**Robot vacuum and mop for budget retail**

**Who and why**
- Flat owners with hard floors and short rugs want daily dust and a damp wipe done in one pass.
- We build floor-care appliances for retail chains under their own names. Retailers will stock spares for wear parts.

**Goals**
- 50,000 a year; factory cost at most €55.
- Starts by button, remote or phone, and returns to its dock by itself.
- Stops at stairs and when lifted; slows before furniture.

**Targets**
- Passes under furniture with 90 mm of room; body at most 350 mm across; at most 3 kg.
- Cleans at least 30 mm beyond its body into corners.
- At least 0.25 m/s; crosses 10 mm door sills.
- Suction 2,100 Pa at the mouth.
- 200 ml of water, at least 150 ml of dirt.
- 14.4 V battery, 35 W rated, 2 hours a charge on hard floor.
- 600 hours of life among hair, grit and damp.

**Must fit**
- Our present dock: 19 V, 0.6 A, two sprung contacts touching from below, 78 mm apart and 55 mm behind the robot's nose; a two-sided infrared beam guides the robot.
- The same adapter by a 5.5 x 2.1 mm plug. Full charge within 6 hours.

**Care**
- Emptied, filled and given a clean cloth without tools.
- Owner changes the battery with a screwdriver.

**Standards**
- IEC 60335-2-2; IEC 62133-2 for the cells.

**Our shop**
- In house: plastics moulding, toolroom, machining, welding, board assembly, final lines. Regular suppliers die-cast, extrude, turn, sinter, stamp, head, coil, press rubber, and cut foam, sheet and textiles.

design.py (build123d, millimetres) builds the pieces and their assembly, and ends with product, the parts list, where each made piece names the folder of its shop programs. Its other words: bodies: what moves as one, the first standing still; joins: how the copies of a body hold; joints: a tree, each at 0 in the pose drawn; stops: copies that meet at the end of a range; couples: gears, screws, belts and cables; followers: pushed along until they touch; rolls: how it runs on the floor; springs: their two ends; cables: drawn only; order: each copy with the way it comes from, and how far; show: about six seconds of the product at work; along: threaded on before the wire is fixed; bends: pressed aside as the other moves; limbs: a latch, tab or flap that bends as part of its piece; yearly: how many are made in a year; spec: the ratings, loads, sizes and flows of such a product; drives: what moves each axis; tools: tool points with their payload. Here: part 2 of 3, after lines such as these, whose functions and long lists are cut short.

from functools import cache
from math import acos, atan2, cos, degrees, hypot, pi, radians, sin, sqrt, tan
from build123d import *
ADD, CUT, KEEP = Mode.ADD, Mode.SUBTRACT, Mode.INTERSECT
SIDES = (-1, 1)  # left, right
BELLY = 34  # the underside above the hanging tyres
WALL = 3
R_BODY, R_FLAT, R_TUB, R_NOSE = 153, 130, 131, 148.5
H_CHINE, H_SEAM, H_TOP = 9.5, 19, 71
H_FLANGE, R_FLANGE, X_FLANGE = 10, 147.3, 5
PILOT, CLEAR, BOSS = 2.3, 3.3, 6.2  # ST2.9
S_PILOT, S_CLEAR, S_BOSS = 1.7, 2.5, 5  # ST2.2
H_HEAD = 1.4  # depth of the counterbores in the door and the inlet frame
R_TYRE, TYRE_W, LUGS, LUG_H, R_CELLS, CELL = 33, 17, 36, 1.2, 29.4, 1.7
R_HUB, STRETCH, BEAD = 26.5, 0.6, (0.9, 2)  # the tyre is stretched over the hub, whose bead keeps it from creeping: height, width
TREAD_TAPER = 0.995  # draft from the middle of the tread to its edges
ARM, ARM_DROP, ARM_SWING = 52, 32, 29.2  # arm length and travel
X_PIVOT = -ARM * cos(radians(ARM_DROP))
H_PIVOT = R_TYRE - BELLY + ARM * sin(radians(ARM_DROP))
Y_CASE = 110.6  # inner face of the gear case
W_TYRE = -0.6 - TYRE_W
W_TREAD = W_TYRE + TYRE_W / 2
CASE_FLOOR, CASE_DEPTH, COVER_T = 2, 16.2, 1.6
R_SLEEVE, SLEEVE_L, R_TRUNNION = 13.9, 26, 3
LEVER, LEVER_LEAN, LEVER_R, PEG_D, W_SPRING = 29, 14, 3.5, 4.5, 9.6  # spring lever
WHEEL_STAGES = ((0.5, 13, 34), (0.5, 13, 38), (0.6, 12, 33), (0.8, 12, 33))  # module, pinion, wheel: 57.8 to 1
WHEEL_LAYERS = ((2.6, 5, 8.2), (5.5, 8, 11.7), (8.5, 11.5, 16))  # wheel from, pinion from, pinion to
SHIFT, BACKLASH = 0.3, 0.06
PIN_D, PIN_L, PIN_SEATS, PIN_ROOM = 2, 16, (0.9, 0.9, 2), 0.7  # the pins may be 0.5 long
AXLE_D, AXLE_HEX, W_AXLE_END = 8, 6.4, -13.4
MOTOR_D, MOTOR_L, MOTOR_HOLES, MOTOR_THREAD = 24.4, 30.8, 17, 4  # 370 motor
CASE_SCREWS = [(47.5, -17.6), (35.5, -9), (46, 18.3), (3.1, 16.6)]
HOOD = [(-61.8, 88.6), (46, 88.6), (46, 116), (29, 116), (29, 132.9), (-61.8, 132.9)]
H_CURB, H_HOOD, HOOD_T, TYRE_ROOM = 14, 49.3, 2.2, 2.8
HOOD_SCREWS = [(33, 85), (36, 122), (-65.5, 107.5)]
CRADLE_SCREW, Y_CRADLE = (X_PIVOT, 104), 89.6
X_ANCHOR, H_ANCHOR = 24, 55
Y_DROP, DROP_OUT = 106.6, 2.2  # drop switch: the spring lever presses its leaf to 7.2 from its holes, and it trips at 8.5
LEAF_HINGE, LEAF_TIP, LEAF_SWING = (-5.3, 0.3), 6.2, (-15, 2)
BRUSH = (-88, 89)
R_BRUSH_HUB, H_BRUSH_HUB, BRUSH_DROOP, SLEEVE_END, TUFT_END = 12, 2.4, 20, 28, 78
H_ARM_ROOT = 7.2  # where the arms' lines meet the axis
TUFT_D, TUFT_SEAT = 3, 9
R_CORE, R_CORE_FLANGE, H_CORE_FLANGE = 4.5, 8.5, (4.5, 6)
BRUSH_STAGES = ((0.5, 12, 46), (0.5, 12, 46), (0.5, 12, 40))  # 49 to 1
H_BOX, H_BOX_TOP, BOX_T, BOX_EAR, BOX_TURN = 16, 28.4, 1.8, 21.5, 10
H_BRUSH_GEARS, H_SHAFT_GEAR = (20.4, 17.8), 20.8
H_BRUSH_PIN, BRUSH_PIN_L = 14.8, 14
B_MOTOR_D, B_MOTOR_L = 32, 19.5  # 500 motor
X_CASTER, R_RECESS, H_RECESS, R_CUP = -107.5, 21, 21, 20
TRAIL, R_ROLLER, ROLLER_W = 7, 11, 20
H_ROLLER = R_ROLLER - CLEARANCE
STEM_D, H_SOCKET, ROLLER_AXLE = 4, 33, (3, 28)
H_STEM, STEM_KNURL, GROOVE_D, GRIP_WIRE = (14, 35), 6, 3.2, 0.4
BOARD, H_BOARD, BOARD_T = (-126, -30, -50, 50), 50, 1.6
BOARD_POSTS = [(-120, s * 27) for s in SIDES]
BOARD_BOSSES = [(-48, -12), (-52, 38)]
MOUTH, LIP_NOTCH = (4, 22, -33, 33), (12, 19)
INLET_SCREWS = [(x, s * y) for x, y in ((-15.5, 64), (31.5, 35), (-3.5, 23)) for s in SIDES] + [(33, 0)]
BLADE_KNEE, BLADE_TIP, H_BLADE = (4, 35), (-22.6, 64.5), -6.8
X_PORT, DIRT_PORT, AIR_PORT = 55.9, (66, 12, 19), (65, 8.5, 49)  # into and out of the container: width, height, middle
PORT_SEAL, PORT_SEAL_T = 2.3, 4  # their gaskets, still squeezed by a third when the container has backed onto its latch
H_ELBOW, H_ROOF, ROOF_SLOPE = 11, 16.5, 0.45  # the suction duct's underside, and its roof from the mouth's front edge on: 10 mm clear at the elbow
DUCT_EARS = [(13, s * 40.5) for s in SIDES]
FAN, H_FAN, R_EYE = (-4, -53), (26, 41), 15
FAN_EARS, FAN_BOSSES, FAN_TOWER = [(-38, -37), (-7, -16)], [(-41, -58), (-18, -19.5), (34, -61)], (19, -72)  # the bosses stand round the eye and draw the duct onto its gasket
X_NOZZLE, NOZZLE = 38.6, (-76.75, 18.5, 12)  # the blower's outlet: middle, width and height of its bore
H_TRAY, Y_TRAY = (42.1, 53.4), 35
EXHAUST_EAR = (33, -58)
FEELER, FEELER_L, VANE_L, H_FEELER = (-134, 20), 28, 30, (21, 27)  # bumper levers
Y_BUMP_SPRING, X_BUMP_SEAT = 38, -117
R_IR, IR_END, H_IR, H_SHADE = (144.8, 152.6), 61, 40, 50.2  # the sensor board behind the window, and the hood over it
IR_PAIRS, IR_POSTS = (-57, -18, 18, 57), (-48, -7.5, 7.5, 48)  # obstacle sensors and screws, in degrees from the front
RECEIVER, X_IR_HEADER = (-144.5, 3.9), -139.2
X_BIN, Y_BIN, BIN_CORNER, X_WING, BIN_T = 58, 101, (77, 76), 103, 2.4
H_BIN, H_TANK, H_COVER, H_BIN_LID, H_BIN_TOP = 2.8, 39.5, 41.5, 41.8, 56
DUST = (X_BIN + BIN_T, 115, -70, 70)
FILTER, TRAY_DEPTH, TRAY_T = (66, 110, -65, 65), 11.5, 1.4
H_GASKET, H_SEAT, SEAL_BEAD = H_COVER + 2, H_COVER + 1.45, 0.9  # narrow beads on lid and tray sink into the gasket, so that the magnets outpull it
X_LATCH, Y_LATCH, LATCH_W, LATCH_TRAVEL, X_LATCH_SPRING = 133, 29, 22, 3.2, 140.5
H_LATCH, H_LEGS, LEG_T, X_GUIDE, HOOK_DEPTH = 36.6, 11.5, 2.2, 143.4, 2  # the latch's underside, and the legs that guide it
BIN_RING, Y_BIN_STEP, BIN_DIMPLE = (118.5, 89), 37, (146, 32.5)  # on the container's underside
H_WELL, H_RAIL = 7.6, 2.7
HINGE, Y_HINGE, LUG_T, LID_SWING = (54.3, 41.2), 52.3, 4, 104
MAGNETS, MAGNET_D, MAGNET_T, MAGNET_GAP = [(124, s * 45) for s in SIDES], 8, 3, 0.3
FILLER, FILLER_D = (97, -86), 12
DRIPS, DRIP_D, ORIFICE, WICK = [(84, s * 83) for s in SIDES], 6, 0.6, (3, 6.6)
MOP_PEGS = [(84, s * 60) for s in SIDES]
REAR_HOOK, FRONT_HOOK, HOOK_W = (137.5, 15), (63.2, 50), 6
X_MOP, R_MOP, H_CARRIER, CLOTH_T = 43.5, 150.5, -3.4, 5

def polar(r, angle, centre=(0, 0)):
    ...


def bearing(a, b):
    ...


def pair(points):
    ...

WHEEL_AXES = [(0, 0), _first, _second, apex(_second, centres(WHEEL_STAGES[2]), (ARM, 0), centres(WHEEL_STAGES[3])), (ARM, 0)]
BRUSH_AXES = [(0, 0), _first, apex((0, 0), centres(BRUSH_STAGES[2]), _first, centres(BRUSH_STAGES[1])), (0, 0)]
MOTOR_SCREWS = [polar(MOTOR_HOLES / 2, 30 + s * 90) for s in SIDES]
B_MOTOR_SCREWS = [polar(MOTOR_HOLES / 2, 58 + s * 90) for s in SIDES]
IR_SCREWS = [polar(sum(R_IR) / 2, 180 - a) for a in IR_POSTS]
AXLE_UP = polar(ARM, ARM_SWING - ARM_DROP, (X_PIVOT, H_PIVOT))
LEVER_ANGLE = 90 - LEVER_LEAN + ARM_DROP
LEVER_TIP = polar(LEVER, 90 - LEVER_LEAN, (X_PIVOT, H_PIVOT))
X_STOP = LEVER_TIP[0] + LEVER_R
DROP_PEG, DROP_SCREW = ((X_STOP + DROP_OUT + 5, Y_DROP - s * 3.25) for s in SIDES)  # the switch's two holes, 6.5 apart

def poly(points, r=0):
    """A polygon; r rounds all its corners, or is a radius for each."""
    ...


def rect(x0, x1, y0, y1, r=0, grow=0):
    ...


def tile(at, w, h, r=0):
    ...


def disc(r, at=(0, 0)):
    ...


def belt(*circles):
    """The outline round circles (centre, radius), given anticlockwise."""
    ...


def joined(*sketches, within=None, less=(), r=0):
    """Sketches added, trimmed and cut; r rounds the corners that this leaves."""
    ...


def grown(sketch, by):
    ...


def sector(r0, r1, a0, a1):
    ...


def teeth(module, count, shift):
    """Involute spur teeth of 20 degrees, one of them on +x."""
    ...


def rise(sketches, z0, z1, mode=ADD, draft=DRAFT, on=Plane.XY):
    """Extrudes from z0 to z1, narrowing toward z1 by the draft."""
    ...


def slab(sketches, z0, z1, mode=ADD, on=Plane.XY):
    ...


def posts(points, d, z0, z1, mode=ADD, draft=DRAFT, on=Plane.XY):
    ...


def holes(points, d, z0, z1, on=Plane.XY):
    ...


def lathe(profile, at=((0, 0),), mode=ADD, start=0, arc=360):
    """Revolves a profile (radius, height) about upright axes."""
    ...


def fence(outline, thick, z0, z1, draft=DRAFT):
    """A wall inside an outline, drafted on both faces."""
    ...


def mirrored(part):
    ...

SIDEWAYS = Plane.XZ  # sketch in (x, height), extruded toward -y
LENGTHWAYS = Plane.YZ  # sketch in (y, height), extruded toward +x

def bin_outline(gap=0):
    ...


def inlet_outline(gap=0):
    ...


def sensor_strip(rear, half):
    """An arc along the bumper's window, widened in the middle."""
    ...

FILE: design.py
@cache
def make_sensor_hood():
    """One wall parts the two receivers"""
    low, top = H_IR + BOARD_T, H_SHADE + 1.4
    walls = [rect(-RECEIVER[0] - 2.2, R_IR[1] - 0.2, -0.7, 0.7).rotate(Axis.Z, 180)] + [rect(R_IR[0] + 0.2, R_IR[1] - 0.2, -0.7, 0.7).rotate(Axis.Z, 180 - a) for a in IR_PAIRS]
    with BuildPart() as p:
        slab(sensor_strip(RECEIVER[0] + 2.5, 9), H_SHADE, top)
        rise(walls, H_SHADE, low)
        posts(IR_SCREWS, S_BOSS + 0.4, H_SHADE, low)
        posts(IR_SCREWS, S_CLEAR + 0.1, top, low, CUT, 0.55)
    return p.part


@cache
def make_main_board():
    with BuildPart() as p:
        slab(rect(*BOARD, 3), 0, BOARD_T)
        holes(BOARD_POSTS + BOARD_BOSSES, 2.4, 0, BOARD_T)
    return p.part


# ---------------------------------------------------------------- wheel modules
# Their pieces lie in the left arm's frame: x from the pivot to the axle, z outward from the gear case's inner face.

def case_outline(t=0):
    """Round the motor's screws, the three idle gears and the output gear."""
    radii = (13.6, 11.4, 12.4, 12.9, 16.3)
    rounds = [(at, r - t) for at, r in zip(WHEEL_AXES, radii)]
    return joined(*(belt(a, b) for a, b in zip(rounds[1:3], rounds[2:4])), disc(rounds[0][1]), disc(rounds[4][1], (ARM, 0)))


@cache
def make_left_gear_case():
    """The swing arm. It turns on the sleeve round its motor and on the cover's trunnion."""
    axle, pins, tip = [(ARM, 0)], WHEEL_AXES[1:4], polar(LEVER, LEVER_ANGLE)
    with BuildPart() as p:
        slab(joined(case_outline(-0.2), disc(25, axle[0]), disc(R_SLEEVE + 1)), 0, CASE_FLOOR)
        rise(case_outline(-0.2), CASE_FLOOR, CASE_DEPTH)
        posts(CASE_SCREWS, S_BOSS + 0.4, 0, CASE_DEPTH)
        rise(belt((polar(-19, 90 + ARM_DROP, tip), LEVER_R), (tip, LEVER_R)), 0, 4.4, draft=0.55)
        posts([tip], PEG_D, 4, 13.6)
        rise(case_outline(1.6), CASE_DEPTH, CASE_FLOOR, CUT)
        lathe([(12.3, 0), (R_SLEEVE + 1, 0), (R_SLEEVE + 0.8, -19.3), (R_SLEEVE, -19.3), (R_SLEEVE - 0.11, -SLEEVE_L), (12.55, -SLEEVE_L)])
        lathe([(22.4, 0), (23.9, 0), (23.9, -2.6), (22.4, -2.6)], axle)  # collar that keeps hair out of the hub
        posts(axle, 19.8, 0, -4.4)
        for at, layer, seat in zip(pins, WHEEL_LAYERS, PIN_SEATS):
            posts([at], 4.8, 1, layer[0] - 0.2)
            holes([at], PIN_D - 0.02, seat, seat + 2.8)
            posts([at], PIN_D + 0.14, seat + 7, seat + 2.8, CUT, 1)  # lead-in
        posts(axle, 16.03, CASE_FLOOR, -3, CUT)  # 688 bearing, shut in between this seat's lip and the axle gear
        holes(axle, 13, -5, 0)
        holes([(0, 0)], 6.3, 0, CASE_FLOOR)
        holes(MOTOR_SCREWS, CLEAR, 0, CASE_FLOOR)
        posts(CASE_SCREWS, S_PILOT + 0.1, CASE_DEPTH, 9, CUT)
        posts(CASE_SCREWS + [tip], 2.2, 0, 7.4, CUT)
    return p.part


def make_right_gear_case():
    return mirrored(make_left_gear_case())


@cache
def make_left_gear_cover():
    top, pins = CASE_DEPTH + COVER_T, WHEEL_AXES[1:4]
    with BuildPart() as p:
        slab(joined(case_outline(), *(disc(2.7, at) for at in CASE_SCREWS)), CASE_DEPTH, top)
        slab(joined(disc(11.9), less=[disc(10.7), rect(-3, 20, -20, 20)]), CASE_DEPTH - 1.5, CASE_DEPTH)  # spigot
        posts(pins[:2], 5, top, top + 0.8)
        posts(pins[2:], 5, top, top + 1.7)
        posts([(ARM, 0)], 11.5, top, top + 1.5)
        posts([(0, 0)], 9, top, 19.7)
        lathe([(1.4, top), (R_TRUNNION, top), (R_TRUNNION, 22.2), (1.4, 22.2)])
        for at, layer in zip(pins[:2], WHEEL_LAYERS):
            posts([at], 4.8, CASE_DEPTH, layer[2] + 0.2)
        posts(pins[:2], PIN_D + 0.48, 2, PIN_SEATS[0] + PIN_L + PIN_ROOM, CUT, 0.55)
        holes(pins[2:], PIN_D + 0.16, CASE_DEPTH, PIN_SEATS[2] + PIN_L + PIN_ROOM)
        holes([(ARM, 0)], AXLE_D + 0.2, CASE_DEPTH, top + 0.45)
        holes(CASE_SCREWS, S_CLEAR, CASE_DEPTH, top)
    return p.part


def make_right_gear_cover():
    return mirrored(make_left_gear_cover())


def cluster(wheel, pinion, z0, z1, z2):
    """A wheel from z0 to z1 and the next stage's pinion, which goes on from there to z2."""
    with BuildPart() as p:
        slab(teeth(wheel[0], wheel[2], -SHIFT), z0, z1)
        slab(teeth(pinion[0], pinion[1], SHIFT), z1, z2)
        holes([(0, 0)], PIN_D + 0.12, min(z0, z2), max(z0, z2))
    return p.part


def pinion(stage, length):
    with BuildPart() as p:
        slab(teeth(stage[0], stage[1], SHIFT), 0, length)
        holes([(0, 0)], 1.95, 0, length)  # pressed on the motor's knurled 2 mm shaft
    return p.part


@cache
def make_wheel_pinion():
    return pinion(WHEEL_STAGES[0], 3)


@cache
def make_first_gear():
    return cluster(*WHEEL_STAGES[0:2], *WHEEL_LAYERS[0])


@cache
def make_second_gear():
    return cluster(*WHEEL_STAGES[1:3], *WHEEL_LAYERS[1])


@cache
def make_third_gear():
    return cluster(*WHEEL_STAGES[2:4], *WHEEL_LAYERS[2])


def hexagon(flats):
    return poly([polar(flats / sqrt(3), 60 * k) for k in range(6)])


@cache
def make_axle_gear():
    """The last wheel of the train and the axle in one piece."""
    stage = WHEEL_STAGES[3]
    with BuildPart() as p:
        slab(teeth(stage[0], stage[2], -SHIFT), 12, 15.7)
        posts([(0, 0)], 10.4, 12, 2)
        slab(disc(AXLE_D / 2 + 0.02), -2.8, 2)
        slab(disc(AXLE_D / 2), 15.7, 17.7)
        rise(hexagon(AXLE_HEX), -2.8, W_AXLE_END, draft=0.55)
        posts([(0, 0)], 5, 17.7, 3.5, CUT)
        posts([(0, 0)], PILOT + 0.1, W_AXLE_END, 1.5, CUT, 0.55)
    return p.part


@cache
def make_wheel_hub():
    back, front, (bead, wide) = W_TYRE + 0.2, -0.8, BEAD
    with BuildPart() as p:
        lathe([(0, back + 2.2), (5, back + 2.2), (6, back + 1.7), (21, back + 0.9), (23, back + 0.9), (23.6, back), (R_HUB - 0.08, back), (R_HUB, W_TREAD - wide / 2), (R_HUB + bead - 0.1, W_TREAD - wide / 4),
               (R_HUB + bead, W_TREAD), (R_HUB + bead - 0.1, W_TREAD + wide / 4), (R_HUB, W_TREAD + wide / 2), (R_HUB - 0.08, front), (R_HUB - 2, front), (R_HUB - 2.17, back + 2.9), (5.3, back + 3.7), (5.2, -3), (0, -3)])
        rise([tile((13, 0), 17, 1.3).rotate(Axis.Z, 60 * k + 30) for k in range(6)], back + 2.6, -7)
        for end in (back, front):
            rise([tile((R_HUB, 0), 1.4, 2).rotate(Axis.Z, 60 * k + 5) for k in range(6)], W_TREAD, end, draft=0.55)  # keys for the tyre
        rise(hexagon(AXLE_HEX + 0.1), -3, W_AXLE_END, CUT, 0.55)
        holes([(0, 0)], CLEAR, back, -3)
    return p.part


@cache
def make_tyre():
    """Cross lugs, with a hexagonal cell under each."""
    pitch, mid = 360 / LUGS, W_TREAD
    tread = [polar(r, pitch * (k + f)) for k in range(LUGS) for r, f in ((R_TYRE - LUG_H, -0.36), (R_TYRE, -0.22), (R_TYRE, 0.22), (R_TYRE - LUG_H, 0.36))]
    cells = [poly([polar(CELL, pitch * k + 60 * n, polar(R_CELLS, pitch * k)) for n in range(6)]) for k in range(LUGS)]
    with BuildPart() as p:
        for end in (W_TYRE, W_TYRE + TYRE_W):
            loft([Pos(0, 0, mid) * poly(tread), Pos(0, 0, end) * poly([(TREAD_TAPER * x, TREAD_TAPER * y) for x, y in tread])], ruled=True)
        slab(joined(disc(R_HUB - STRETCH), *(tile((R_HUB, 0), 1.4, 2).rotate(Axis.Z, 60 * k + 5) for k in range(6))), W_TYRE, W_TYRE + TYRE_W, CUT)
        slab(disc(R_HUB - STRETCH + BEAD[0]), mid - BEAD[1] / 2, mid + BEAD[1] / 2, CUT)
        rise(cells, W_TYRE, mid - 1.5, CUT, 1)
        rise(cells, W_TYRE + TYRE_W, mid + 1.5, CUT, 1)
    return p.part


def motor_can(d, length, screws, thread):
    with BuildPart() as p:
        slab(disc(d / 2), -length, 0)
        fillet(p.edges().filter_by(GeomType.CIRCLE), 0.8)
        slab(disc(3.08), -length - 1.4, 1.6)
        slab([tile((0, s * (d / 2 - 3)), 2, 0.5) for s in SIDES], -length - 2.5, -length)  # solder tags
        holes([(0, 0)], 2.06, -length - 2, 2)
        holes(screws, thread, -MOTOR_THREAD, 0)
    return p.part


@cache
def make_wheel_motor():
    with BuildPart() as p:
        add(motor_can(MOTOR_D, MOTOR_L, [(0, s * MOTOR_HOLES / 2) for s in SIDES], 3))
        slab(joined(disc(11), less=[disc(2)]), -MOTOR_L - 2.6, -MOTOR_L - 1.4)  # Hall sensor board
    return p.part


@cache
def make_wheel_rotor():
    with BuildPart() as p:
        slab(disc(1), -MOTOR_L - 5.2, 5.2)
        slab(disc(6), -MOTOR_L - 5.2, -MOTOR_L - 3.2)  # encoder magnet
    return p.part


def ring(bore, outside, width):
    with BuildPart() as p:
        slab(disc(outside / 2), 0, width)
        holes([(0, 0)], bore, 0, width)
    return p.part


def make_bearing_outer():
    return ring(10.7, 16, 5)


def make_bearing_inner():
    return ring(8, 10.6, 5)


def pin(d, length):
    with BuildPart() as p:
        slab(disc(d / 2), 0, length)
        chamfer(p.edges().filter_by(GeomType.CIRCLE), d / 10)
    return p.part


def hood_room(t):
    """The room under the right wheel frame, t outside its inner face."""
    with BuildPart() as p:
        rise(grown(poly(HOOD, 3), t - HOOD_T), H_CURB, H_HOOD - 2 + t * 2 / HOOD_T, draft=0.55)
        with BuildPart():
            rise(rect(-30 - t, HOOD[1][0] - HOOD_T + t, HOOD[1][1] + HOOD_T - t, HOOD[2][1] - HOOD_T + t, 0.8 + t), H_CURB, H_TOP, draft=0.55)
            slab(disc(R_TYRE + TYRE_ROOM + t * 2 / HOOD_T, AXLE_UP), -140, -80, KEEP, SIDEWAYS)
            slab(rect(-50, 60, 80, 140), H_HOOD - 5, H_TOP, KEEP)
    return p.part


Y_SPRING = Y_CASE + W_SPRING


def notch(r):
    """Open below, for a journal that comes up into it."""
    return joined(disc(r, (X_PIVOT, H_PIVOT)), poly([(X_PIVOT - r, H_PIVOT), (X_PIVOT + r, H_PIVOT), (X_PIVOT + r + 0.2, H_CURB - 1), (X_PIVOT - r - 0.2, H_CURB - 1)]))


@cache
def make_right_wheel_frame():
    """A hood over wheel and arm: the upper halves of the arm's bearings, both its stops and the spring's anchor"""
    with BuildPart() as p:
        add(hood_room(HOOD_T))
        slab([belt((at, 3.4), (to, 3.4)) for at, to in zip(HOOD_SCREWS, ((33, 89), (29, 122), (-61.5, 107.5)))], H_CURB, H_CURB + WALL)
        posts([DROP_PEG], 1.95, H_HOOD - 1, H_HOOD + 4)
        rise(rect(-58, -30, Y_CASE + 15, Y_CASE + 16.6), H_HOOD - 1, H_ANCHOR + 4)  # keeps the cliff sensor's wires off the lever
        posts([(X_ANCHOR, Y_SPRING)], PEG_D, H_HOOD - 1, H_ANCHOR + 4.5)
        rise(rect(X_ANCHOR - 7, X_ANCHOR, Y_SPRING - 0.9, Y_SPRING + 0.9), H_HOOD - 1, H_ANCHOR - 4.2)
        add(hood_room(0), mode=CUT)
        slab(notch(R_SLEEVE + 0.12), -93, -87, CUT, SIDEWAYS)
        slab(notch(R_TRUNNION + 0.15), -135, -129, CUT, SIDEWAYS)
        slab(rect(-56, X_STOP, Y_CASE - 0.8, Y_CASE + 14.4), H_HOOD - 3, H_HOOD + 1, CUT)
        posts([DROP_SCREW], S_BOSS, H_HOOD - 1, H_HOOD - 5.2)
        holes([DROP_SCREW], 1.55, H_HOOD - 6, H_HOOD)
        holes(HOOD_SCREWS, CLEAR, H_CURB, H_CURB + WALL)
        posts([(X_ANCHOR, Y_SPRING)], 1.9, H_HOOD - 3, H_ANCHOR + 3, CUT)
    return p.part


def make_left_wheel_frame():
    return mirrored(make_right_wheel_frame())


@cache
def make_arm_cradle():
    """The lower half of the bearing round the motor's sleeve. Its origin is under the pivot, its foot toward +y"""
    screw = (0, CRADLE_SCREW[1] - Y_CRADLE)
    with BuildPart() as p:
        rise(rect(-9.2, 9.2, -1.5, 1.5), WALL, H_PIVOT - 11.2, draft=0.55)
        slab(belt(((0, 0), 4), (screw, 4)), WALL, WALL + 2)
        posts([screw], S_BOSS, WALL, 10)
        holes([(0, H_PIVOT)], 2 * R_SLEEVE + 0.24, -3, 3, SIDEWAYS)
        holes([screw], S_PILOT, WALL, 8.8)
    return p.part


@cache
def make_drop_switch():
    """A subminiature microswitch of 12.8 x 5.8 x 6.5 (D2F pattern). Its z runs from the leaf to the terminals."""
    with BuildPart() as p:
        slab(tile((0, 0), 12.8, 5.8), 0, 6.5)
        slab([tile((x, 0), 0.9, 0.4) for x in (-5.08, 0, 5.08)], 6.5, 9.5)
        holes([LEAF_HINGE], 1.4, -2.1, 2.1, SIDEWAYS)
        holes([(s * 3.25, 5) for s in SIDES], 2.1, -3, 3, SIDEWAYS)
    return p.part


@cache
def make_drop_leaf():
    """The switch's hinged lever, with a bowed end in place of a roller."""
    (x, z), r, t = LEAF_HINGE, 1.3, 0.3
    knee = (LEAF_TIP - r + t, r - DROP_OUT)
    bow = sector(r - t, r, 180, 360).moved(Location((LEAF_TIP, knee[1])))
    with BuildPart() as p:
        slab(joined(disc(0.65, LEAF_HINGE), poly([(x, z - 0.35), (x, z - 0.35 - t), (knee[0] - t, knee[1]), knee, (knee[0], knee[1] + t)]), bow), -2, 2, on=SIDEWAYS)
    return p.part


def coil(outer, wire, length):
    return ring(outer - 2 * wire, outer, length)


# The wheel spring's hooks lie round the far sides of both pegs. It pulls 11.9 N at running height, 6.4 N at the wheel, so that the dry robot's 9 N a wheel keep the arms on their stops
WHEEL_SPRING = dict(wire=0.8, outer=7.5, active_coils=30, free_length=54.5, ends="hooks", fitted_length=round(hypot(X_ANCHOR - LEVER_TIP[0], H_ANCHOR - LEVER_TIP[1]) + PEG_D, 1))
BUMPER_SPRING = dict(wire=0.4, outer=5, active_coils=10, free_length=22, ends="closed", fitted_length=round(X_BUMP_SEAT - FEELER[0] - 1.3, 1))
LATCH_SPRING = dict(wire=0.8, outer=12, active_coils=6, free_length=37.6, ends="closed", fitted_length=H_LATCH - H_WELL)


def spring(sizes):
    return coil(sizes["outer"], sizes["wire"], sizes["fitted_length"])


def make_wheel_spring():
    return spring(WHEEL_SPRING)


def make_bumper_spring():
    return spring(BUMPER_SPRING)


def make_latch_spring():
    return spring(LATCH_SPRING)


# ---------------------------------------------------------------- side brushes

def box_outline(t=0):
    return belt(((0, 0), 13.4 - t), (BRUSH_AXES[1], 14.4 - t), (BRUSH_AXES[2], 14.4 - t))


BOX_EARS = [(s * BOX_EAR, 0) for s in SIDES]


@cache
def make_brush_case():
    floor, pins = H_BOX + 1.6, BRUSH_AXES[1:3]
    with BuildPart() as p:
        rise(box_outline(), H_BOX_TOP, H_BOX)
        slab(belt(*((at, 3.5) for at in BOX_EARS)), H_BOX_TOP - BOX_T, H_BOX_TOP)
        rise(box_outline(1.6), H_BOX_TOP, floor, CUT)
        posts([(0, 0)], 10.3, H_BOX, H_FLANGE)
        posts(pins, 4.8, H_BOX, 13.2)
        posts(pins[:1], 4.8, H_BOX, H_BRUSH_GEARS[0] - 0.2)
        posts([(0, 0)], 7.25, floor, H_FLANGE, CUT, 0.55)
        holes(pins, PIN_D - 0.02, H_BRUSH_PIN, H_BOX_TOP)
        holes(BOX_EARS, CLEAR, H_BOX, H_BOX_TOP)
    return p.part


@cache
def make_brush_cover():
    """It carries the motor"""
    top, pins = H_BOX_TOP + BOX_T, BRUSH_AXES[1:3]
    with BuildPart() as p:
        slab(joined(box_outline(), disc(B_MOTOR_D / 2 + 1.8), belt(*((at, 3.5) for at in BOX_EARS))), H_BOX_TOP, top)
        add(fence(disc(B_MOTOR_D / 2 + 1.8), 1.7, top, top + 8))
        slab(joined(box_outline(1.7), less=[box_outline(2.9), rect(-30, 30, -8, 40)]), H_BOX_TOP - 1.2, H_BOX_TOP)  # spigot
        for at, low in zip(pins, H_BRUSH_GEARS):
            posts([at], 4.2, H_BOX_TOP, low + 6.1)
        holes(pins, PIN_D + 0.1, H_BOX, top)
        holes([(0, 0)], 6.3, H_BOX_TOP, top)
        holes(B_MOTOR_SCREWS, 2.8, H_BOX_TOP, top)
        holes(BOX_EARS, CLEAR, H_BOX_TOP, top)
    return p.part


@cache
def make_brush_pinion():
    return pinion(BRUSH_STAGES[0], 3.2)


@cache
def make_brush_gear():
    return cluster(*BRUSH_STAGES[0:2], 5.9, 3.7, 0)


@cache
def make_brush_shaft_gear():
    stage = BRUSH_STAGES[2]
    with BuildPart() as p:
        slab(teeth(stage[0], stage[2], -SHIFT), 18, H_SHAFT_GEAR)
        slab(disc(5), H_BOX + 1.7, 18)
        posts([(0, 0)], 7.05, 18, H_FLANGE - 0.3, draft=0.5)
        slab(tile((0, 0), 4.8, 4.8, 0.6), 6.7, H_FLANGE)
        posts([(0, 0)], 3.4, H_SHAFT_GEAR, 14.5, CUT)
        holes([(0, 0)], S_PILOT, 6, 13)
    return p.part


@cache
def make_brush_motor():
    return motor_can(B_MOTOR_D, B_MOTOR_L, [(0, s * MOTOR_HOLES / 2) for s in SIDES], 2.5)


@cache
def make_brush_rotor():
    with BuildPart() as p:
        slab(disc(1), -B_MOTOR_L - 2.2, 6.2)
        slab(disc(1.8), -B_MOTOR_L - 2.2, -B_MOTOR_L - 1.5)
    return p.part


def arm_plane(k):
    """Across a brush's arm, with z along it."""
    out = polar(cos(radians(BRUSH_DROOP)), 120 * k)
    return Plane(origin=(0, 0, H_ARM_ROOT), x_dir=(*polar(1, 120 * k + 90), 0), z_dir=(*out, -sin(radians(BRUSH_DROOP))))


@cache
def make_brush_hub():
    """The hard core that takes the drive. The rubber flows through three holes in its flange"""
    top, (low, high) = H_FLANGE - 0.3, H_CORE_FLANGE
    with BuildPart() as p:
        lathe([(0, H_BRUSH_HUB), (R_CORE, H_BRUSH_HUB), (R_CORE, low), (R_CORE_FLANGE, low), (R_CORE_FLANGE, high), (R_CORE, high), (R_CORE - 0.1, top), (0, top)])
        holes([polar((R_CORE + R_CORE_FLANGE) / 2 - 0.2, 120 * k + 60) for k in range(3)], 2, low, high)
        slab(tile((0, 0), 4.9, 4.9, 0.5), 6.7, H_FLANGE, CUT)
        holes([(0, 0)], 6, 0, 5.2)
        holes([(0, 0)], S_CLEAR, 0, H_FLANGE)
    return p.part


@cache
def brush_moulding():
    with BuildPart() as p:
        lathe(poly([(R_CORE, H_BRUSH_HUB), (7, H_BRUSH_HUB), (R_BRUSH_HUB - 0.1, H_BRUSH_HUB + 2.2), (R_BRUSH_HUB, H_FLANGE - 0.3), (R_CORE, H_FLANGE - 0.3)], [0, 10, 1.5, 0, 0]))
        for k in range(3):
            slab(poly([(-2.5, -2.2), (2.5, -2.2), (2.6, 2.2), (-2.6, 2.2)]), 7, SLEEVE_END, on=arm_plane(k))
        lathe([(0, H_FLANGE), (0, H_CORE_FLANGE[1]), (9.9, H_CORE_FLANGE[1]), (10, H_FLANGE)], mode=CUT)
        add(make_brush_hub(), mode=CUT)
    return p.part


@cache
def make_brush_arms():
    """Dome and arms, moulded in rubber over the core: the arms fold away at a sill or a cord."""
    with BuildPart() as p:
        add(brush_moulding())
        for k in range(3):
            holes([(0, 0)], TUFT_D, SLEEVE_END - TUFT_SEAT, SLEEVE_END, arm_plane(k))
    return p.part


@cache
def make_tuft():
    length = TUFT_END - SLEEVE_END
    with BuildPart() as p:
        slab(disc(TUFT_D / 2 + 0.045), -TUFT_SEAT + 1, 0)
        for k in range(11):
            root, tip = Vector(0.2 * (k - 5), 0.4 * (k % 3 - 1), -0.5), Vector(0.95 * (k - 5), 1.3 * (k % 3 - 1), length - k % 2)
            slab(hexagon(0.8), 0, (tip - root).length, on=Plane(root, z_dir=tip - root))
    return p.part


# ---------------------------------------------------------------- caster

def roller_room(t):
    with BuildPart() as p:
        rise(rect(TRAIL - R_ROLLER - 0.8 - t, TRAIL + R_ROLLER + 0.8 + t, -ROLLER_W / 2 - 0.6 - t, ROLLER_W / 2 + 0.6 + t, 7 + t), -8, 20)
        slab(joined(disc(R_ROLLER + 0.9 + t, (TRAIL, H_ROLLER)), rect(-20, 30, -9, H_ROLLER)), -20, 20, KEEP, SIDEWAYS)
    return p.part


def dome(t):
    with BuildPart() as p:
        lathe(poly([(0, -4.6 + t), (8, -4.6 + t), (R_CUP - t - 0.1, 3.5 + t / 2), (R_CUP - t, 12), (0, 12)], [0, 16 - t, 6 - t, 0, 0]))
    return p.part


@cache
def make_caster_cup():
    with BuildPart() as p:
        add(dome(0))
        add(dome(1.8), mode=CUT)
        with BuildPart():
            add(roller_room(1.7))
            posts([(TRAIL, H_ROLLER)], 6.5, -14, 14, draft=0, on=SIDEWAYS)
            slab(rect(TRAIL - 3.25, TRAIL + 3.25, -14, 14), -8, H_ROLLER)
            with BuildPart(mode=KEEP):
                add(dome(0.8))
                slab(disc(R_CUP - 0.8), 12, 20)
        posts([(0, 0)], 8.4, 9, H_RECESS - 0.2)
        add(roller_room(0), mode=CUT)
        holes([(0, 0)], STEM_D - 0.05, H_STEM[0], H_RECESS)
        holes([(TRAIL, H_ROLLER)], ROLLER_AXLE[0] - 0.05, -20, 20, SIDEWAYS)
    return p.part

@cache
def make_caster_roller():
    half = ROLLER_W / 2
    with BuildPart() as p:
        with BuildSketch() as section:
            with BuildLine():
                ThreePointArc((8, -half + 1), (R_ROLLER, 0), (8, half - 1))
                Polyline((8, half - 1), (7.3, half - 1), (7.2, 1), (3.4, 1), (3.2, half), (1.7, half), (1.58, 0), (1.7, -half), (3.2, -half), (3.4, -1), (7.2, -1), (7.3, -half + 1), (8, -half + 1))
            make_face()
        lathe(section.sketch)
    return p.part


AXLE_PROFILE = [(0, 0), (ROLLER_AXLE[0] / 2 - 0.3, 0), (ROLLER_AXLE[0] / 2, 0.3), (ROLLER_AXLE[0] / 2, ROLLER_AXLE[1] - 0.3), (ROLLER_AXLE[0] / 2 - 0.3, ROLLER_AXLE[1]), (0, ROLLER_AXLE[1])]


@cache
def make_caster_axle():
    """The end that goes in last is knurled, so that it stays in the plastic."""
    with BuildPart() as p:
        lathe(AXLE_PROFILE)
    return p.part


H_GROOVE = (H_SOCKET - 0.25, H_SOCKET + 0.25)
STEM_PROFILE = [(0, H_STEM[0]), (STEM_D / 2 - 0.3, H_STEM[0]), (STEM_D / 2, H_STEM[0] + 0.6), (STEM_D / 2, H_STEM[1] - 1), (STEM_D / 2 - 0.5, H_STEM[1]), (0, H_STEM[1])]


@cache
def make_caster_stem():
    """Its knurled end is pressed into the cup. A ring in its groove snaps through the socket, so that a hand pulls the caster out to clear it of hair"""
    with BuildPart() as p:
        lathe(STEM_PROFILE)
        lathe(rect(GROOVE_D / 2, STEM_D, *H_GROOVE), mode=CUT)
    return p.part


@cache
def make_grip_ring():
    with BuildPart() as p:
        lathe(disc(GRIP_WIRE / 2, (STEM_D / 2, 0)), arc=310)
    return p.part


# ---------------------------------------------------------------- suction inlet, ducts and fan

@cache
def make_inlet_frame():
    with BuildPart() as p:
        slab(inlet_outline(), 0, WALL)
        slab(rect(*MOUTH, 2), 0, WALL, CUT)
        slab(poly([(MOUTH[0] - 2.2, 0), (MOUTH[0] + 1, 0), (MOUTH[0] + 1, 1.9)]), MOUTH[2] + 2, MOUTH[3] - 2, CUT, SIDEWAYS)  # lead-in for crumbs
        slab([rect(MOUTH[0] - 1.8, MOUTH[0] + 1, s * LIP_NOTCH[0], s * LIP_NOTCH[1]) for s in SIDES], 0, 1.6, CUT)
        holes(INLET_SCREWS, 4.7, 0, H_HEAD)
        holes(INLET_SCREWS, S_CLEAR, 0, WALL)
    return p.part


@cache
def make_blade():
    """A lip behind the mouth, one at each end and two wings that lead dirt in. It is moulded onto the frame."""
    (kx, ky), back = BLADE_KNEE, MOUTH[1] + 0.6
    with BuildPart() as p:
        for s in SIDES:
            knee, tip, heel = (kx, s * ky), (BLADE_TIP[0], s * BLADE_TIP[1]), (back + 2.6, s * ky)
            for a, b in ((knee, tip), (knee, heel)):
                slab(belt((a, 1.4), (b, 1.4)), -1.5, 0)
                rise(belt((a, 0.8), (b, 0.8)), -1.5, H_BLADE, draft=3)
        slab(poly([(back, 0), (back + 4.4, 0), (back + 4.2, -1.6), (back + 2, -2.4), (back + 0.9, H_BLADE - 1.4), (back + 0.15, H_BLADE - 1.4)]), -ky, ky, on=SIDEWAYS)
    return p.part


def port_outline(port, grow=0):
    wide, high, middle = port
    return tile((0, middle), wide + 2 * grow, high + 2 * grow, 2 + grow)


def duct_slope(lift=0):
    """What lies above the duct's sloping roof."""
    return poly([(x, H_ROOF + lift + ROOF_SLOPE * (x - MOUTH[0])) for x in (-10, 42)] + [(42, 50), (-10, 50)])


@cache
def duct_bore():
    with BuildPart() as p:
        rise(port_outline(DIRT_PORT), X_PORT, MOUTH[0] + 0.2, draft=0.55, on=LENGTHWAYS)
        slab(duct_slope(), -50, 50, CUT, SIDEWAYS)
    return p.part


@cache
def duct_riser():
    with BuildPart() as p:
        rise(rect(*MOUTH, 2), 2 * WALL, H_ELBOW + 4.5)
    return p.part


@cache
def make_suction_duct():
    """From the mouth up and back to the container"""
    with BuildPart() as p:
        rise(rect(MOUTH[0] - 2.2, X_PORT + 4, MOUTH[2] - 2.2, MOUTH[3] + 2.2, 3), H_ELBOW, DIRT_PORT[2] + DIRT_PORT[1] / 2 + 2)
        slab(duct_slope(2.2), -50, 50, CUT, SIDEWAYS)
        rise(rect(*MOUTH, 3, 2.2), H_ELBOW, 2 * WALL)
        slab(belt(*((at, 3.6) for at in DUCT_EARS)), H_ELBOW, H_ELBOW + WALL)
        rise(rect(X_PORT - 2.4, X_PORT + 1, -39, 39), H_ELBOW, H_TRAY[0])
        slab(rect(X_PORT, 70, -50, 50), 0, 50, CUT)
        add([duct_bore(), duct_riser()], mode=CUT)
        holes(DUCT_EARS, CLEAR, H_ELBOW, H_ELBOW + WALL)
    return p.part


def gasket(outer, inner, thick):
    with BuildPart() as p:
        slab(outer, 0, thick)
        slab(inner, 0, thick, CUT)
    return p.part


@cache
def make_dirt_gasket():
    """Narrow, so that the container goes home with a light push"""
    return gasket(port_outline(DIRT_PORT, PORT_SEAL), port_outline(DIRT_PORT), PORT_SEAL_T)


@cache
def make_port_gasket():
    return gasket(port_outline(AIR_PORT, PORT_SEAL), port_outline(AIR_PORT), PORT_SEAL_T)


@cache
def make_nozzle_gasket():
    """Between the blower's outlet and the exhaust duct"""
    _, wide, high = NOZZLE
    return gasket(tile((0, 0), wide + 4, high + 4, 1), tile((0, 0), wide, high, 0.5), 2)


@cache
def make_fan_gasket():
    return gasket(disc(R_EYE + 5), disc(R_EYE), 1.6)


def from_fan(points):
    return [(x - FAN[0], y - FAN[1]) for x, y in points]


def scroll(t):
    y, half = NOZZLE[0] - FAN[1], NOZZLE[1] / 2 + 1.5 - t
    return joined(disc(31.8 - t, (-1.4, -2.7)), rect(0, X_NOZZLE - FAN[0] + t, y - half, y + half))


@cache
def make_fan():
    """A radial blower with its motor and driver under the scroll."""
    low, high = H_FAN
    with BuildPart() as p:
        slab(scroll(0), low, high)
        slab([belt(((0, 0), 3.6), (at, 3.6)) for at in from_fan(FAN_EARS)], low, low + WALL)
        slab([belt(((0, 0), 3.2), (at, 3.2)) for at in from_fan(FAN_BOSSES)], high - 9, high)
        slab([disc(3.2, at) for at in from_fan(FAN_BOSSES)], high, H_TRAY[0])
        slab([disc(3.2, at) for at in from_fan([FAN_TOWER])], low - 8, low)
        slab(disc(14), low - 13, low)
        slab(tile((0, -2), 26, 30, 3), low - 15, low - 13.5)
        slab(disc(6), low - 14, low - 12)
        slab(scroll(1.5), low + 1.5, high - 1.5, CUT)
        holes([(0, 0)], 2 * R_EYE, high - 2, high)
        holes([(0, 0)], 3.08, low - 11, low + 2)
        holes(from_fan(FAN_EARS), CLEAR, low, low + WALL)
        holes(from_fan(FAN_BOSSES), PILOT, high - 8, H_TRAY[0])
        holes(from_fan([FAN_TOWER]), PILOT, low - 8, low)
    return p.part


@cache
def make_impeller():
    low, high = H_FAN[0] + 2.2, H_FAN[1] - 2.2
    with BuildPart() as p:
        lathe([(0, H_FAN[0] - 11), (1.5, H_FAN[0] - 11), (1.5, low), (26, low), (26, low + 1), (7, low + 1), (3, low + 5), (0, low + 5)])
        slab([sector(17.5, 18.3, -28, 38).moved(Location((0, 0, 0), 40 * k) * Location((3.2, 12.8, 0), -48)) for k in range(9)], low + 1, high - 1)
        slab(joined(disc(26), less=[disc(R_EYE)]), high - 1, high)
        slab(disc(26), 0, high, KEEP)
    return p.part


def tray_outline(t=0):
    y, r = Y_TRAY - t, R_EYE + 6 - t
    return joined(belt((FAN, r), ((X_PORT - 9, 8 - Y_TRAY), 8 - t), ((X_PORT - 9, Y_TRAY - 8), 8 - t)), rect(X_PORT - 9, X_PORT + 3 * t, -y, y))


@cache
def make_fan_duct():
    """From the container's filter to the eye of the fan"""
    low, high = H_TRAY
    with BuildPart() as p:
        rise(tray_outline(), low, high)
        slab([belt((FAN, 3.6), (at, 3.6)) for at in FAN_BOSSES], low, low + 2.2)
        rise(tray_outline(1.9), high, low + 1.8, CUT)
        holes([FAN], 2 * R_EYE, low, high)
        holes(FAN_BOSSES, CLEAR, low, high)
    return p.part


@cache
def make_fan_cover():
    with BuildPart() as p:
        slab(tray_outline(), H_TRAY[1], H_TRAY[1] + 2)
        slab(joined(tray_outline(2.1), less=[tray_outline(3.3), rect(X_PORT - 6, 80, -50, 50)]), H_TRAY[1] - 1.2, H_TRAY[1])
    return p.part


X_EXHAUST, Y_EXHAUST = X_NOZZLE + 1.1, -106  # its front wall and its open end
EXHAUST_CORNER = (HOOD[1][0] + 0.4, 0.4 - HOOD[1][1])  # where it turns round the wheel frame


def exhaust_outline(t=0):
    """t inside the skin; the room inside runs on through the open end."""
    (x, y), end = EXHAUST_CORNER, Y_EXHAUST - 2 * t
    corners = [(X_EXHAUST + t, -62 - t), (52.2 - t, -62 - t), (52.2 - t, -77 - t / 3), (72.5 - t, -104.5 - t / 3), (72.5 - t, end), (x + t, end), (x + t, y + t), (X_EXHAUST + t, y + t)]
    return poly(corners, [0, 0, 0, 0, 0, 0, 3.4 + t, 0])


@cache
def exhaust_room():
    with BuildPart() as p:
        rise(exhaust_outline(1.8), WALL, H_FAN[1] + 0.2, draft=0.55)
    return p.part


def exhaust_window():
    return tile((NOZZLE[0], sum(H_FAN) / 2), NOZZLE[1] - 0.6, NOZZLE[2], 0.5)


def exhaust_ear():
    return belt((EXHAUST_EAR, 3.6), ((42, -64), 2))


@cache
def make_exhaust_duct():
    """An open-bottomed channel on the floor, from a window at the blower's outlet past the wheel to the room behind the grille"""
    top = H_FAN[1] + 2.2
    with BuildPart() as p:
        rise(exhaust_outline(), WALL + 0.1, top, draft=0.55)
        slab(exhaust_ear(), H_ELBOW, H_ELBOW + WALL)
        add(exhaust_room(), mode=CUT)
        slab(exhaust_window(), X_NOZZLE, X_EXHAUST + 3, CUT, LENGTHWAYS)
        holes([EXHAUST_EAR], CLEAR, H_ELBOW, H_ELBOW + WALL)
    return p.part


@cache
def make_exhaust_foam():
    """Open-celled, to quiet the exhaust"""
    with BuildPart() as p:
        slab(tile((0, 0), 25.5, 39.5, 1), 0, 5)
    return p.part


# ---------------------------------------------------------------- container

def bin_plan(t=0):
    """Seen from above, t inside the skin."""
    return joined(disc(R_BODY - t), within=bin_outline(-t))


def bin_bowl(t):
    with BuildPart() as p:
        lathe(poly([(0, H_BIN + t), (139, H_BIN + t), (R_BODY - 0.33 - t, 7 + 0.75 * t), (R_BODY - t, H_TANK), (0, H_TANK)], [0, 0, 3.2 - t, 0, 0]))
    return p.part


def latch_well(grow=0):
    return rect(X_LATCH - grow, 170, -Y_LATCH - grow, Y_LATCH + grow, 1.5 + grow)


@cache
def tub_rooms():
    """Dust chamber in front, water tank round its sides and back, a dry well for the latch."""
    x0, x1, y0, y1 = DUST
    with BuildPart() as p:
        rise(bin_outline(-BIN_T), H_TANK, 0, draft=0.55)
        rise([rect(x0 - 10, x1 + 1.9, y0 - 1.9, y1 + 1.9, 4), latch_well(1.9)], 0, H_TANK, CUT, 0.55)
        rise(rect(*DUST, 3), H_TANK, 0, draft=0.55)
        rise(latch_well(), H_TANK, H_WELL, draft=0.55)
        add(bin_bowl(BIN_T), mode=KEEP)
    return p.part


LATCH_WINDOWS, X_WINDOWS = [(Y_LATCH - 1.5, 9, 29), (LATCH_W, 35, H_TANK + 1)], 146.5
MOP_HOOKS = [place for s in SIDES for place in (Location((REAR_HOOK[0], s * REAR_HOOK[1], 0), s * 90), Location((FRONT_HOOK[0], s * FRONT_HOOK[1], 0)))]  # the barb of each points along its x


@cache
def hook_pockets():
    """Open to the front and below, each with a ledge for one of the mop carrier's front hooks"""
    x, half = FRONT_HOOK[0], HOOK_W / 2 + 0.3
    with BuildPart() as p:
        for y in (s * FRONT_HOOK[1] for s in SIDES):
            rise(rect(y - half, y + half, 0, H_WELL + 2), X_BIN - 1, x + 0.85, on=LENGTHWAYS)
            rise(rect(y - half, y + half, H_WELL - 0.09, H_WELL + 4), X_BIN - 1, x + 2.5, on=LENGTHWAYS)
    return p.part


@cache
def make_container():
    leg = LATCH_W - 0.3 - LEG_T
    with BuildPart() as p:
        rise(bin_outline(), H_TANK, 0, draft=0.55)
        add(bin_bowl(0), mode=KEEP)
        with BuildPart(mode=CUT):  # a shallow step in the chamfer either side of the latch
            slab(rect(X_LATCH + 0.5, 170, -Y_BIN_STEP, Y_BIN_STEP), 0, 7)
            add(bin_bowl(0.7), mode=CUT)
        posts(pair([BIN_DIMPLE]), 1.8, 0, 7.2, CUT, 1)
        posts(pair([BIN_RING]), 7, 8, 4.4, draft=2)
        posts(pair([BIN_RING]), 4.6, 4.4, 5.6, CUT, 2)
        add(tub_rooms(), mode=CUT)
        # Stepped ribs guide the latch's legs and ears from behind, and their lower step ends its travel
        for inner, top in ((leg - 0.2, H_LATCH - LATCH_TRAVEL), (LATCH_W, H_TANK - 0.2)):
            rise([rect(X_GUIDE, X_GUIDE + 1.9, s * inner, s * (Y_LATCH + 1)) for s in SIDES], 7, top, draft=0.55)
        posts([(X_LATCH_SPRING, 0)], 10.2, 7, 10.5)
        posts([(X_LATCH_SPRING, 0)], 7, 10.5, H_WELL, CUT)
        rise(latch_well(-0.5), H_BIN - 1, H_WELL - 2.3, CUT)
        posts(MOP_PEGS, 8.6, H_BIN + 1, 10.5)
        posts(MOP_PEGS, 5.2, H_BIN, 9, CUT)
        rise([rect(X_BIN + 1, FRONT_HOOK[0] + 4.3, s * FRONT_HOOK[1] - 5.2, s * FRONT_HOOK[1] + 5.2, 1) for s in SIDES], H_BIN + 1, H_WELL + 5.8)
        add(hook_pockets(), mode=CUT)
        holes(DRIPS, DRIP_D, 0, 6)
        slab([tile((REAR_HOOK[0], s * (REAR_HOOK[1] - 0.6)), HOOK_W + 0.4, 2.9) for s in SIDES], 0, 8, CUT)
        slab([rect(-y, y, low, high, 0.8) for y, low, high in LATCH_WINDOWS], X_WINDOWS, 160, CUT, LENGTHWAYS)
        slab(port_outline(DIRT_PORT), X_BIN - 1, X_BIN + 3, CUT, LENGTHWAYS)
    return p.part


KNUCKLES = [(Y_HINGE - LUG_T / 2 - 6.3, Y_HINGE - LUG_T / 2 - 0.3), (Y_HINGE + LUG_T / 2 + 0.3, Y_HINGE + LUG_T / 2 + 4.3)]
H_MAGNET = H_COVER + MAGNET_T + MAGNET_GAP


@cache
def make_tank_cover():
    """Welded on: it shuts the tank, seats the filter and keeps the latch in"""
    with BuildPart() as p:
        slab(bin_plan(), H_TANK, H_COVER)
        add(fence(rect(*DUST, 3, -0.15), 1.3, H_TANK, H_TANK - 1.5))
        for y0, y1 in ((s * a, s * b) for a, b in KNUCKLES for s in SIDES):
            posts([HINGE], 6, -y1, -y0, draft=0, on=SIDEWAYS)
            slab(rect(HINGE[0], X_BIN + 1, y0, y1), H_TANK, H_COVER)
        posts(MAGNETS, MAGNET_D + 3, H_COVER, H_COVER + MAGNET_T - 0.2)
        holes(MAGNETS, MAGNET_D + 0.15, H_COVER, H_MAGNET)
        slab([rect(*FILTER, 3), rect(X_LATCH, 170, -LATCH_W, LATCH_W), disc(FILLER_D / 2, FILLER)], H_TANK - 2, H_COVER, CUT)
        holes([HINGE], PIN_D + 0.2, -60, 60, SIDEWAYS)
    return p.part


SEAL = (X_BIN + 0.3, 117, -72, 72)


@cache
def make_lid_gasket():
    """Seals both the lid and the filter tray"""
    return gasket(rect(*SEAL, 5), rect(*FILTER, 3), H_GASKET - H_COVER)


def seal_bead(box, corner, grow):
    return joined(rect(*box, corner, grow), less=[rect(*box, corner - SEAL_BEAD, grow - SEAL_BEAD)])


def lid_body(t):
    with BuildPart() as p:
        rise(bin_outline(-t), H_BIN_LID, H_BIN_TOP - t)
        rise(disc(R_BODY - t), H_BIN_LID, H_BIN_TOP, KEEP)
        rise(rect(X_LATCH - 0.1 - t, 170, -LATCH_W - 0.2 - t, LATCH_W + 0.2 + t), H_BIN_TOP, H_BIN_LID, CUT)
    return p.part


def lid_lug():
    """Carries the hinge pin. Its heel meets the container's front wall when the lid is open."""
    x, h = HINGE
    heel = x + (X_BIN + 0.16 - x + (H_BIN_LID - h) * sin(radians(LID_SWING))) / cos(radians(LID_SWING))
    corners = [(heel, H_BIN_LID), (x + 3, h - 3.6), (x + 3.1, H_GASKET), (X_BIN + 1, H_GASKET), (X_BIN + 1, H_BIN_TOP - 0.3), (X_BIN - 1, H_BIN_TOP - 0.3), (heel + 0.2, H_BIN_LID + 2.5)]
    return poly(corners, [0, 3, 0, 0, 0, 0, 1.5])


@cache
def make_container_lid():
    top = H_BIN_TOP
    with BuildPart() as p:
        add(lid_body(0))
        add(lid_body(BIN_T), mode=CUT)
        add(fence(rect(*SEAL, 4.5, -0.5), 2.2, top - 1, H_BIN_LID))  # wall of the clean-air room
        stubs = ((X_BIN + 1, FILTER[0] + 3.5), (FILTER[1] - 3.5, SEAL[1] - 1.5))  # they back the lugs and hold tray and filter down
        rise([rect(x0, x1, s * Y_HINGE - 1, s * Y_HINGE + 1) for x0, x1 in stubs for s in SIDES], top - 1, H_GASKET + TRAY_T)
        slab(rect(*SEAL, 5, 0.4), H_BIN_LID - 1, H_GASKET, CUT)
        slab(seal_bead(SEAL, 3.8, -1.15), H_SEAT, H_GASKET)
        with BuildPart():
            for end in (top, HINGE[1] - 5):
                rise([rect(30, X_BIN + 3, s * Y_HINGE - LUG_T / 2, s * Y_HINGE + LUG_T / 2) for s in SIDES], H_BIN_LID, end, draft=0.55)
            slab(lid_lug(), -60, 60, KEEP, SIDEWAYS)
        posts(MAGNETS, MAGNET_D + 3, top - 1, H_MAGNET + 0.2)
        holes(MAGNETS, MAGNET_D + 0.15, H_MAGNET, H_MAGNET + MAGNET_T)
        posts(MAGNETS, MAGNET_D - 1.2, H_MAGNET, top - BIN_T, CUT)
        slab(port_outline(AIR_PORT), X_BIN - 1, X_BIN + 4, CUT, LENGTHWAYS)
        holes([HINGE], PIN_D - 0.02, -60, 60, SIDEWAYS)
    return p.part


@cache
def make_hinge_pin():
    """Three ridges on its middle third bite into the lid's lug."""
    with BuildPart() as p:
        add(pin(PIN_D, 12))
        slab([disc(0.2, polar(PIN_D / 2 - 0.13, 120 * k)) for k in range(3)], 4, 8)
    return p.part


@cache
def make_magnet():
    with BuildPart() as p:
        slab(disc(MAGNET_D / 2), 0, MAGNET_T)
        chamfer(p.edges().filter_by(GeomType.CIRCLE), 0.2)
    return p.part


H_TRAY_FLOOR, TRAY_WINDOW = H_GASKET - TRAY_DEPTH + TRAY_T, 41


@cache
def make_filter_tray():
    """Hangs in the dust chamber, holds mesh, foam and pleated filter, and is lifted out by its two tabs"""
    x, rim = sum(FILTER[:2]) / 2, H_GASKET + TRAY_T
    with BuildPart() as p:
        rise(rect(*FILTER, 3, -0.15), H_GASKET, H_GASKET - TRAY_DEPTH)
        slab(rect(*FILTER, 3, 2), H_GASKET, rim)
        slab(seal_bead(FILTER, 3, 2), H_SEAT, H_GASKET)
        rise([tile((x, s * (FILTER[3] + 0.5)), 18, 1.6, 0.7) for s in SIDES], rim, rim + 7)
        rise(rect(*FILTER, 2, -1.6), rim, H_TRAY_FLOOR, CUT)
        slab([tile((x, k * TRAY_WINDOW), 35, TRAY_WINDOW - 2.5, 2) for k in (-1, 0, 1)], H_TRAY_FLOOR - 2, H_TRAY_FLOOR + 1, CUT)
    return p.part


def filter_layer(thick, inset):
    with BuildPart() as p:
        slab(tile((0, 0), FILTER[1] - FILTER[0] - 2 * inset, FILTER[3] - FILTER[2] - 2 * inset, 2), 0, thick)
    return p.part


def make_mesh():
    return filter_layer(0.5, 1.8)


def make_filter_foam():
    """Larger than the tray, so that no air passes round it."""
    return filter_layer(3, 1.3)


@cache
def make_fine_filter():
    w, length = FILTER[1] - FILTER[0] - 3, FILTER[3] - FILTER[2] - 3
    folds = [(-length / 2 + 1 + k * (length - 2) / 40, 0.8 + 5.6 * (k % 2)) for k in range(41)]
    with BuildPart() as p:
        add(gasket(tile((0, 0), w, length, 2), tile((0, 0), w - 4, length - 4, 1), 8))
        slab(poly(folds + [(y, z + 0.9) for y, z in reversed(folds)]), -w / 2 + 1, w / 2 - 1, on=LENGTHWAYS)
    return p.part


FLAP = (70, 24, 0.5)


@cache
def make_dust_flap():
    """Hangs over the container's mouth, and the air lifts it"""
    with BuildPart() as p:
        slab(tile((0, 0), FLAP[0], FLAP[1], 2), 0, FLAP[2])
    return p.part


@cache
def make_fill_plug():
    r = FILLER_D / 2
    with BuildPart() as p:
        lathe([(r - 1.8, -4.5), (r - 0.4, -4.5), (r + 0.25, -2.5), (r + 0.25, 0), (r + 2.5, 0), (r + 2.5, 1.8), (0, 1.8), (0, 0), (r - 2, 0)])
        slab(belt(((r, 0), 3), ((r + 7, 0), 3)), 0, 1.8)
        holes([(0, 0)], ORIFICE, -1, 2)  # a vent so fine that water does not run out of it when the dust is tipped
    return p.part


@cache
def make_drip_valve():
    """A grommet, pushed in from outside. Surface tension in its orifice holds 49 mm of water until the mop carrier's wick touches it;
    the two wicks then draw 1 to 2 ml a minute to the cloth"""
    r, face = DRIP_D / 2, -BIN_T - 1.2
    with BuildPart() as p:
        lathe([(ORIFICE / 2, face), (r + 1.75, face), (r + 1.75, -BIN_T), (r + 0.3, -BIN_T), (r + 0.3, 0), (r + 0.9, 0), (r + 0.9, 0.4), (r - 0.4, 1.8), (1.7, 1.8), (1.6, face + 0.8), (ORIFICE / 2, face + 0.8)])
    return p.part


X_HOOK, X_LATCH_FRONT = 149.35, X_LATCH + 0.25


@cache
def make_latch():
    """Pressed down by a finger in its recess; its hook stands behind the top shell's wall. Two long legs keep it upright when the shell's edge rides up the hook's ramp."""
    y, top, front, tip = LATCH_W - 0.3, H_BIN_TOP - 0.1, X_LATCH_FRONT, H_BIN_TOP + 0.5 + HOOK_DEPTH
    body = rect(-y, y, H_LATCH, top, 1.5)
    ears = [rect(s * (y - 1), s * (Y_LATCH - 0.6), H_TANK - 2.2, H_TANK) for s in SIDES]
    legs = [rect(s * (y - LEG_T), s * y, H_LEGS, H_LATCH + 2) for s in SIDES]
    with BuildPart() as p:
        for part, ends in ((body, (front, R_BODY)), (ears, (front, X_GUIDE + 0.1)), (legs, (front + 0.2, X_GUIDE - 0.15))):
            for end in ends:
                rise(part, X_LATCH_SPRING, end, draft=0.55, on=LENGTHWAYS)
        slab(poly([(front + 1, top - 0.5), (X_HOOK, top - 0.5), (X_HOOK, tip), (X_HOOK - 1, tip), (front + 1, top - 0.05)]), -8, 8, on=SIDEWAYS)
        slab(disc(R_BODY - BIN_T - 0.5), 0, H_TOP, KEEP)
        rise(rect(-y + 1.8, y - 1.8, H_LATCH + 2.2, top - 2, 1), R_BODY, front + 2, CUT, 0.55, LENGTHWAYS)
        slab(tile((X_LATCH_SPRING, 0), 2, 10), H_LATCH - 3, H_LATCH + 1)  # tongue in the spring
    return p.part


# ---------------------------------------------------------------- mop

def mop_outline(inset=0):
    return joined(disc(R_MOP - inset), within=rect(X_MOP + inset, 170, -170, 170), r=11 - inset)


H_MOP_DECK = H_CARRIER + 2.2


@cache
def mop_hook():
    """Its barb has a ramp on both sides, so that the carrier is pushed on and pulled off."""
    barb = H_WELL - 0.02
    with BuildPart() as p:
        slab(poly([(-1, H_MOP_DECK), (0.7, H_MOP_DECK), (0.8, barb), (1.4, barb + 0.85), (1.4, barb + 1.15), (0.3, barb + 3.3), (-0.7, barb + 3.3)]), -HOOK_W, HOOK_W, on=SIDEWAYS)
        rise(tile((0, 0), 8, HOOK_W), H_MOP_DECK, barb + 4, KEEP)
    return p.part


@cache
def make_mop_carrier():
    """A ribbed plate, set by two pegs and held by four hooks under the container. It carries the wicks."""
    deck, top = H_MOP_DECK, -0.45
    with BuildPart() as p:
        slab(mop_outline(), H_CARRIER, top)
        bars = [rect(x - 0.6, x + 0.6, -170, 170) for x in (69, 104, 124)] + [rect(0, 170, s * y - 0.6, s * y + 0.6) for y in (8, 36, 72, 104) for s in SIDES]
        slab(joined(mop_outline(1.8), less=bars), deck, top, CUT)
        posts(MOP_PEGS, 8, deck, H_BIN)
        posts(MOP_PEGS, 5, H_BIN, 8)
        posts(MOP_PEGS, 4.6, H_CARRIER, H_BIN - 1.5, CUT)
        posts(MOP_PEGS, 2.2, H_BIN - 1.5, 6.5, CUT)
        posts(DRIPS, 6, deck, 0.6)
        holes(DRIPS, WICK[0] - 0.3, H_CARRIER, 1)
        rise(tile((REAR_HOOK[0] + 6.3, 0), 1.6, 20), deck, H_WELL - 2.35)  # heel that bears on the container
        slab([tile((1.75, 0), 2.1, HOOK_W).moved(place) for place in MOP_HOOKS], H_CARRIER, top, CUT)
        with Locations(*MOP_HOOKS):
            add(mop_hook())
    return p.part


@cache
def make_cloth():
    with BuildPart() as p:
        slab(mop_outline(4.6), -CLOTH_T, 0)
    return p.part


@cache
def make_cloth_edging():
    """The overlocked binding round the cloth."""
    with BuildPart() as p:
        slab(mop_outline(2.2), -CLOTH_T - 0.4, 0.4)
        fillet(p.edges().filter_by(Axis.Z, reverse=True), 2.3)
        slab(mop_outline(4.6), -CLOTH_T, 0, CUT)
        slab(mop_outline(6.8), -CLOTH_T - 1, 1, CUT)
    return p.part


@cache
def make_tape():
    with BuildPart() as p:
        slab(tile((0, 0), 20, 50, 2), 0, 0.5)
    return p.part


# ---------------------------------------------------------------- screws

@cache
def screw(d, length, head, high, point):
    """Pan head with a cross recess."""
    with BuildPart() as p:
        lathe([(0, -length), (d / 2 - point[0], -length), (d / 2, -length + point[1]), (d / 2, 0), (head / 2, 0), (head / 2, 0.56 * high), (0.42 * head, 0.85 * high), (0.3 * head, high), (0, high)])
        slab([tile((0, 0), 0.55 * head, 0.13 * head), tile((0, 0), 0.13 * head, 0.55 * head)], 0.35 * high, high, CUT)
    return p.part


def tapping(d, length):
    return screw(d, length, *{2: (3.8, 1.66), 2.2: (4.2, 1.8), 2.9: (5.5, 2.4)}[d], (0.4 * d, 0.8 * d))


# ---------------------------------------------------------------- places

def at(x=0, y=0, h=0, turn=0):
    return Location((x, y, BELLY + h), turn)


def xyz(x, y, h):
    return [x, y, BELLY + h]


def point(place, x=0, y=0, z=0):
    return list((place * Pos(x, y, z)).position)


BODY = at()
UNDER = Rot(180, 0, 0)  # a screw driven from below


def arm(side):
    return Plane(origin=xyz(X_PIVOT, side * Y_CASE, H_PIVOT), x_dir=(cos(radians(ARM_DROP)), 0, -sin(radians(ARM_DROP))), z_dir=(0, side, 0)).location


def on_arm(side, where, w=0, turn=0):
    return arm(side) * Location((where[0], -side * where[1], w), -side * turn)


def drive(side, where=(0, 0), h=0, turn=0):
    return at(BRUSH[0], side * BRUSH[1], 0, 90 + side * (90 + BOX_TURN)) * Location((*where, h), turn)


def phases(stages, axes):
    """How each shaft of a train stands so that its teeth mesh, from the motor to the output."""
    turns = [0]
    for (_, small, large), a, b in reversed(list(zip(stages, axes, axes[1:]))):
        line = bearing(b, a)
        turns.insert(0, line + 180 + 180 / small - (turns[0] - line) * large / small)
    return turns


def between(a, b):
    return Plane(Vector(a), z_dir=Vector(b) - Vector(a)).location


def facing(x, y, h):
    """A flat piece across the robot: its x to the right, its y up, its z to the rear."""
    return Plane(origin=xyz(x, y, h), x_dir=(0, 1, 0), z_dir=(1, 0, 0)).location
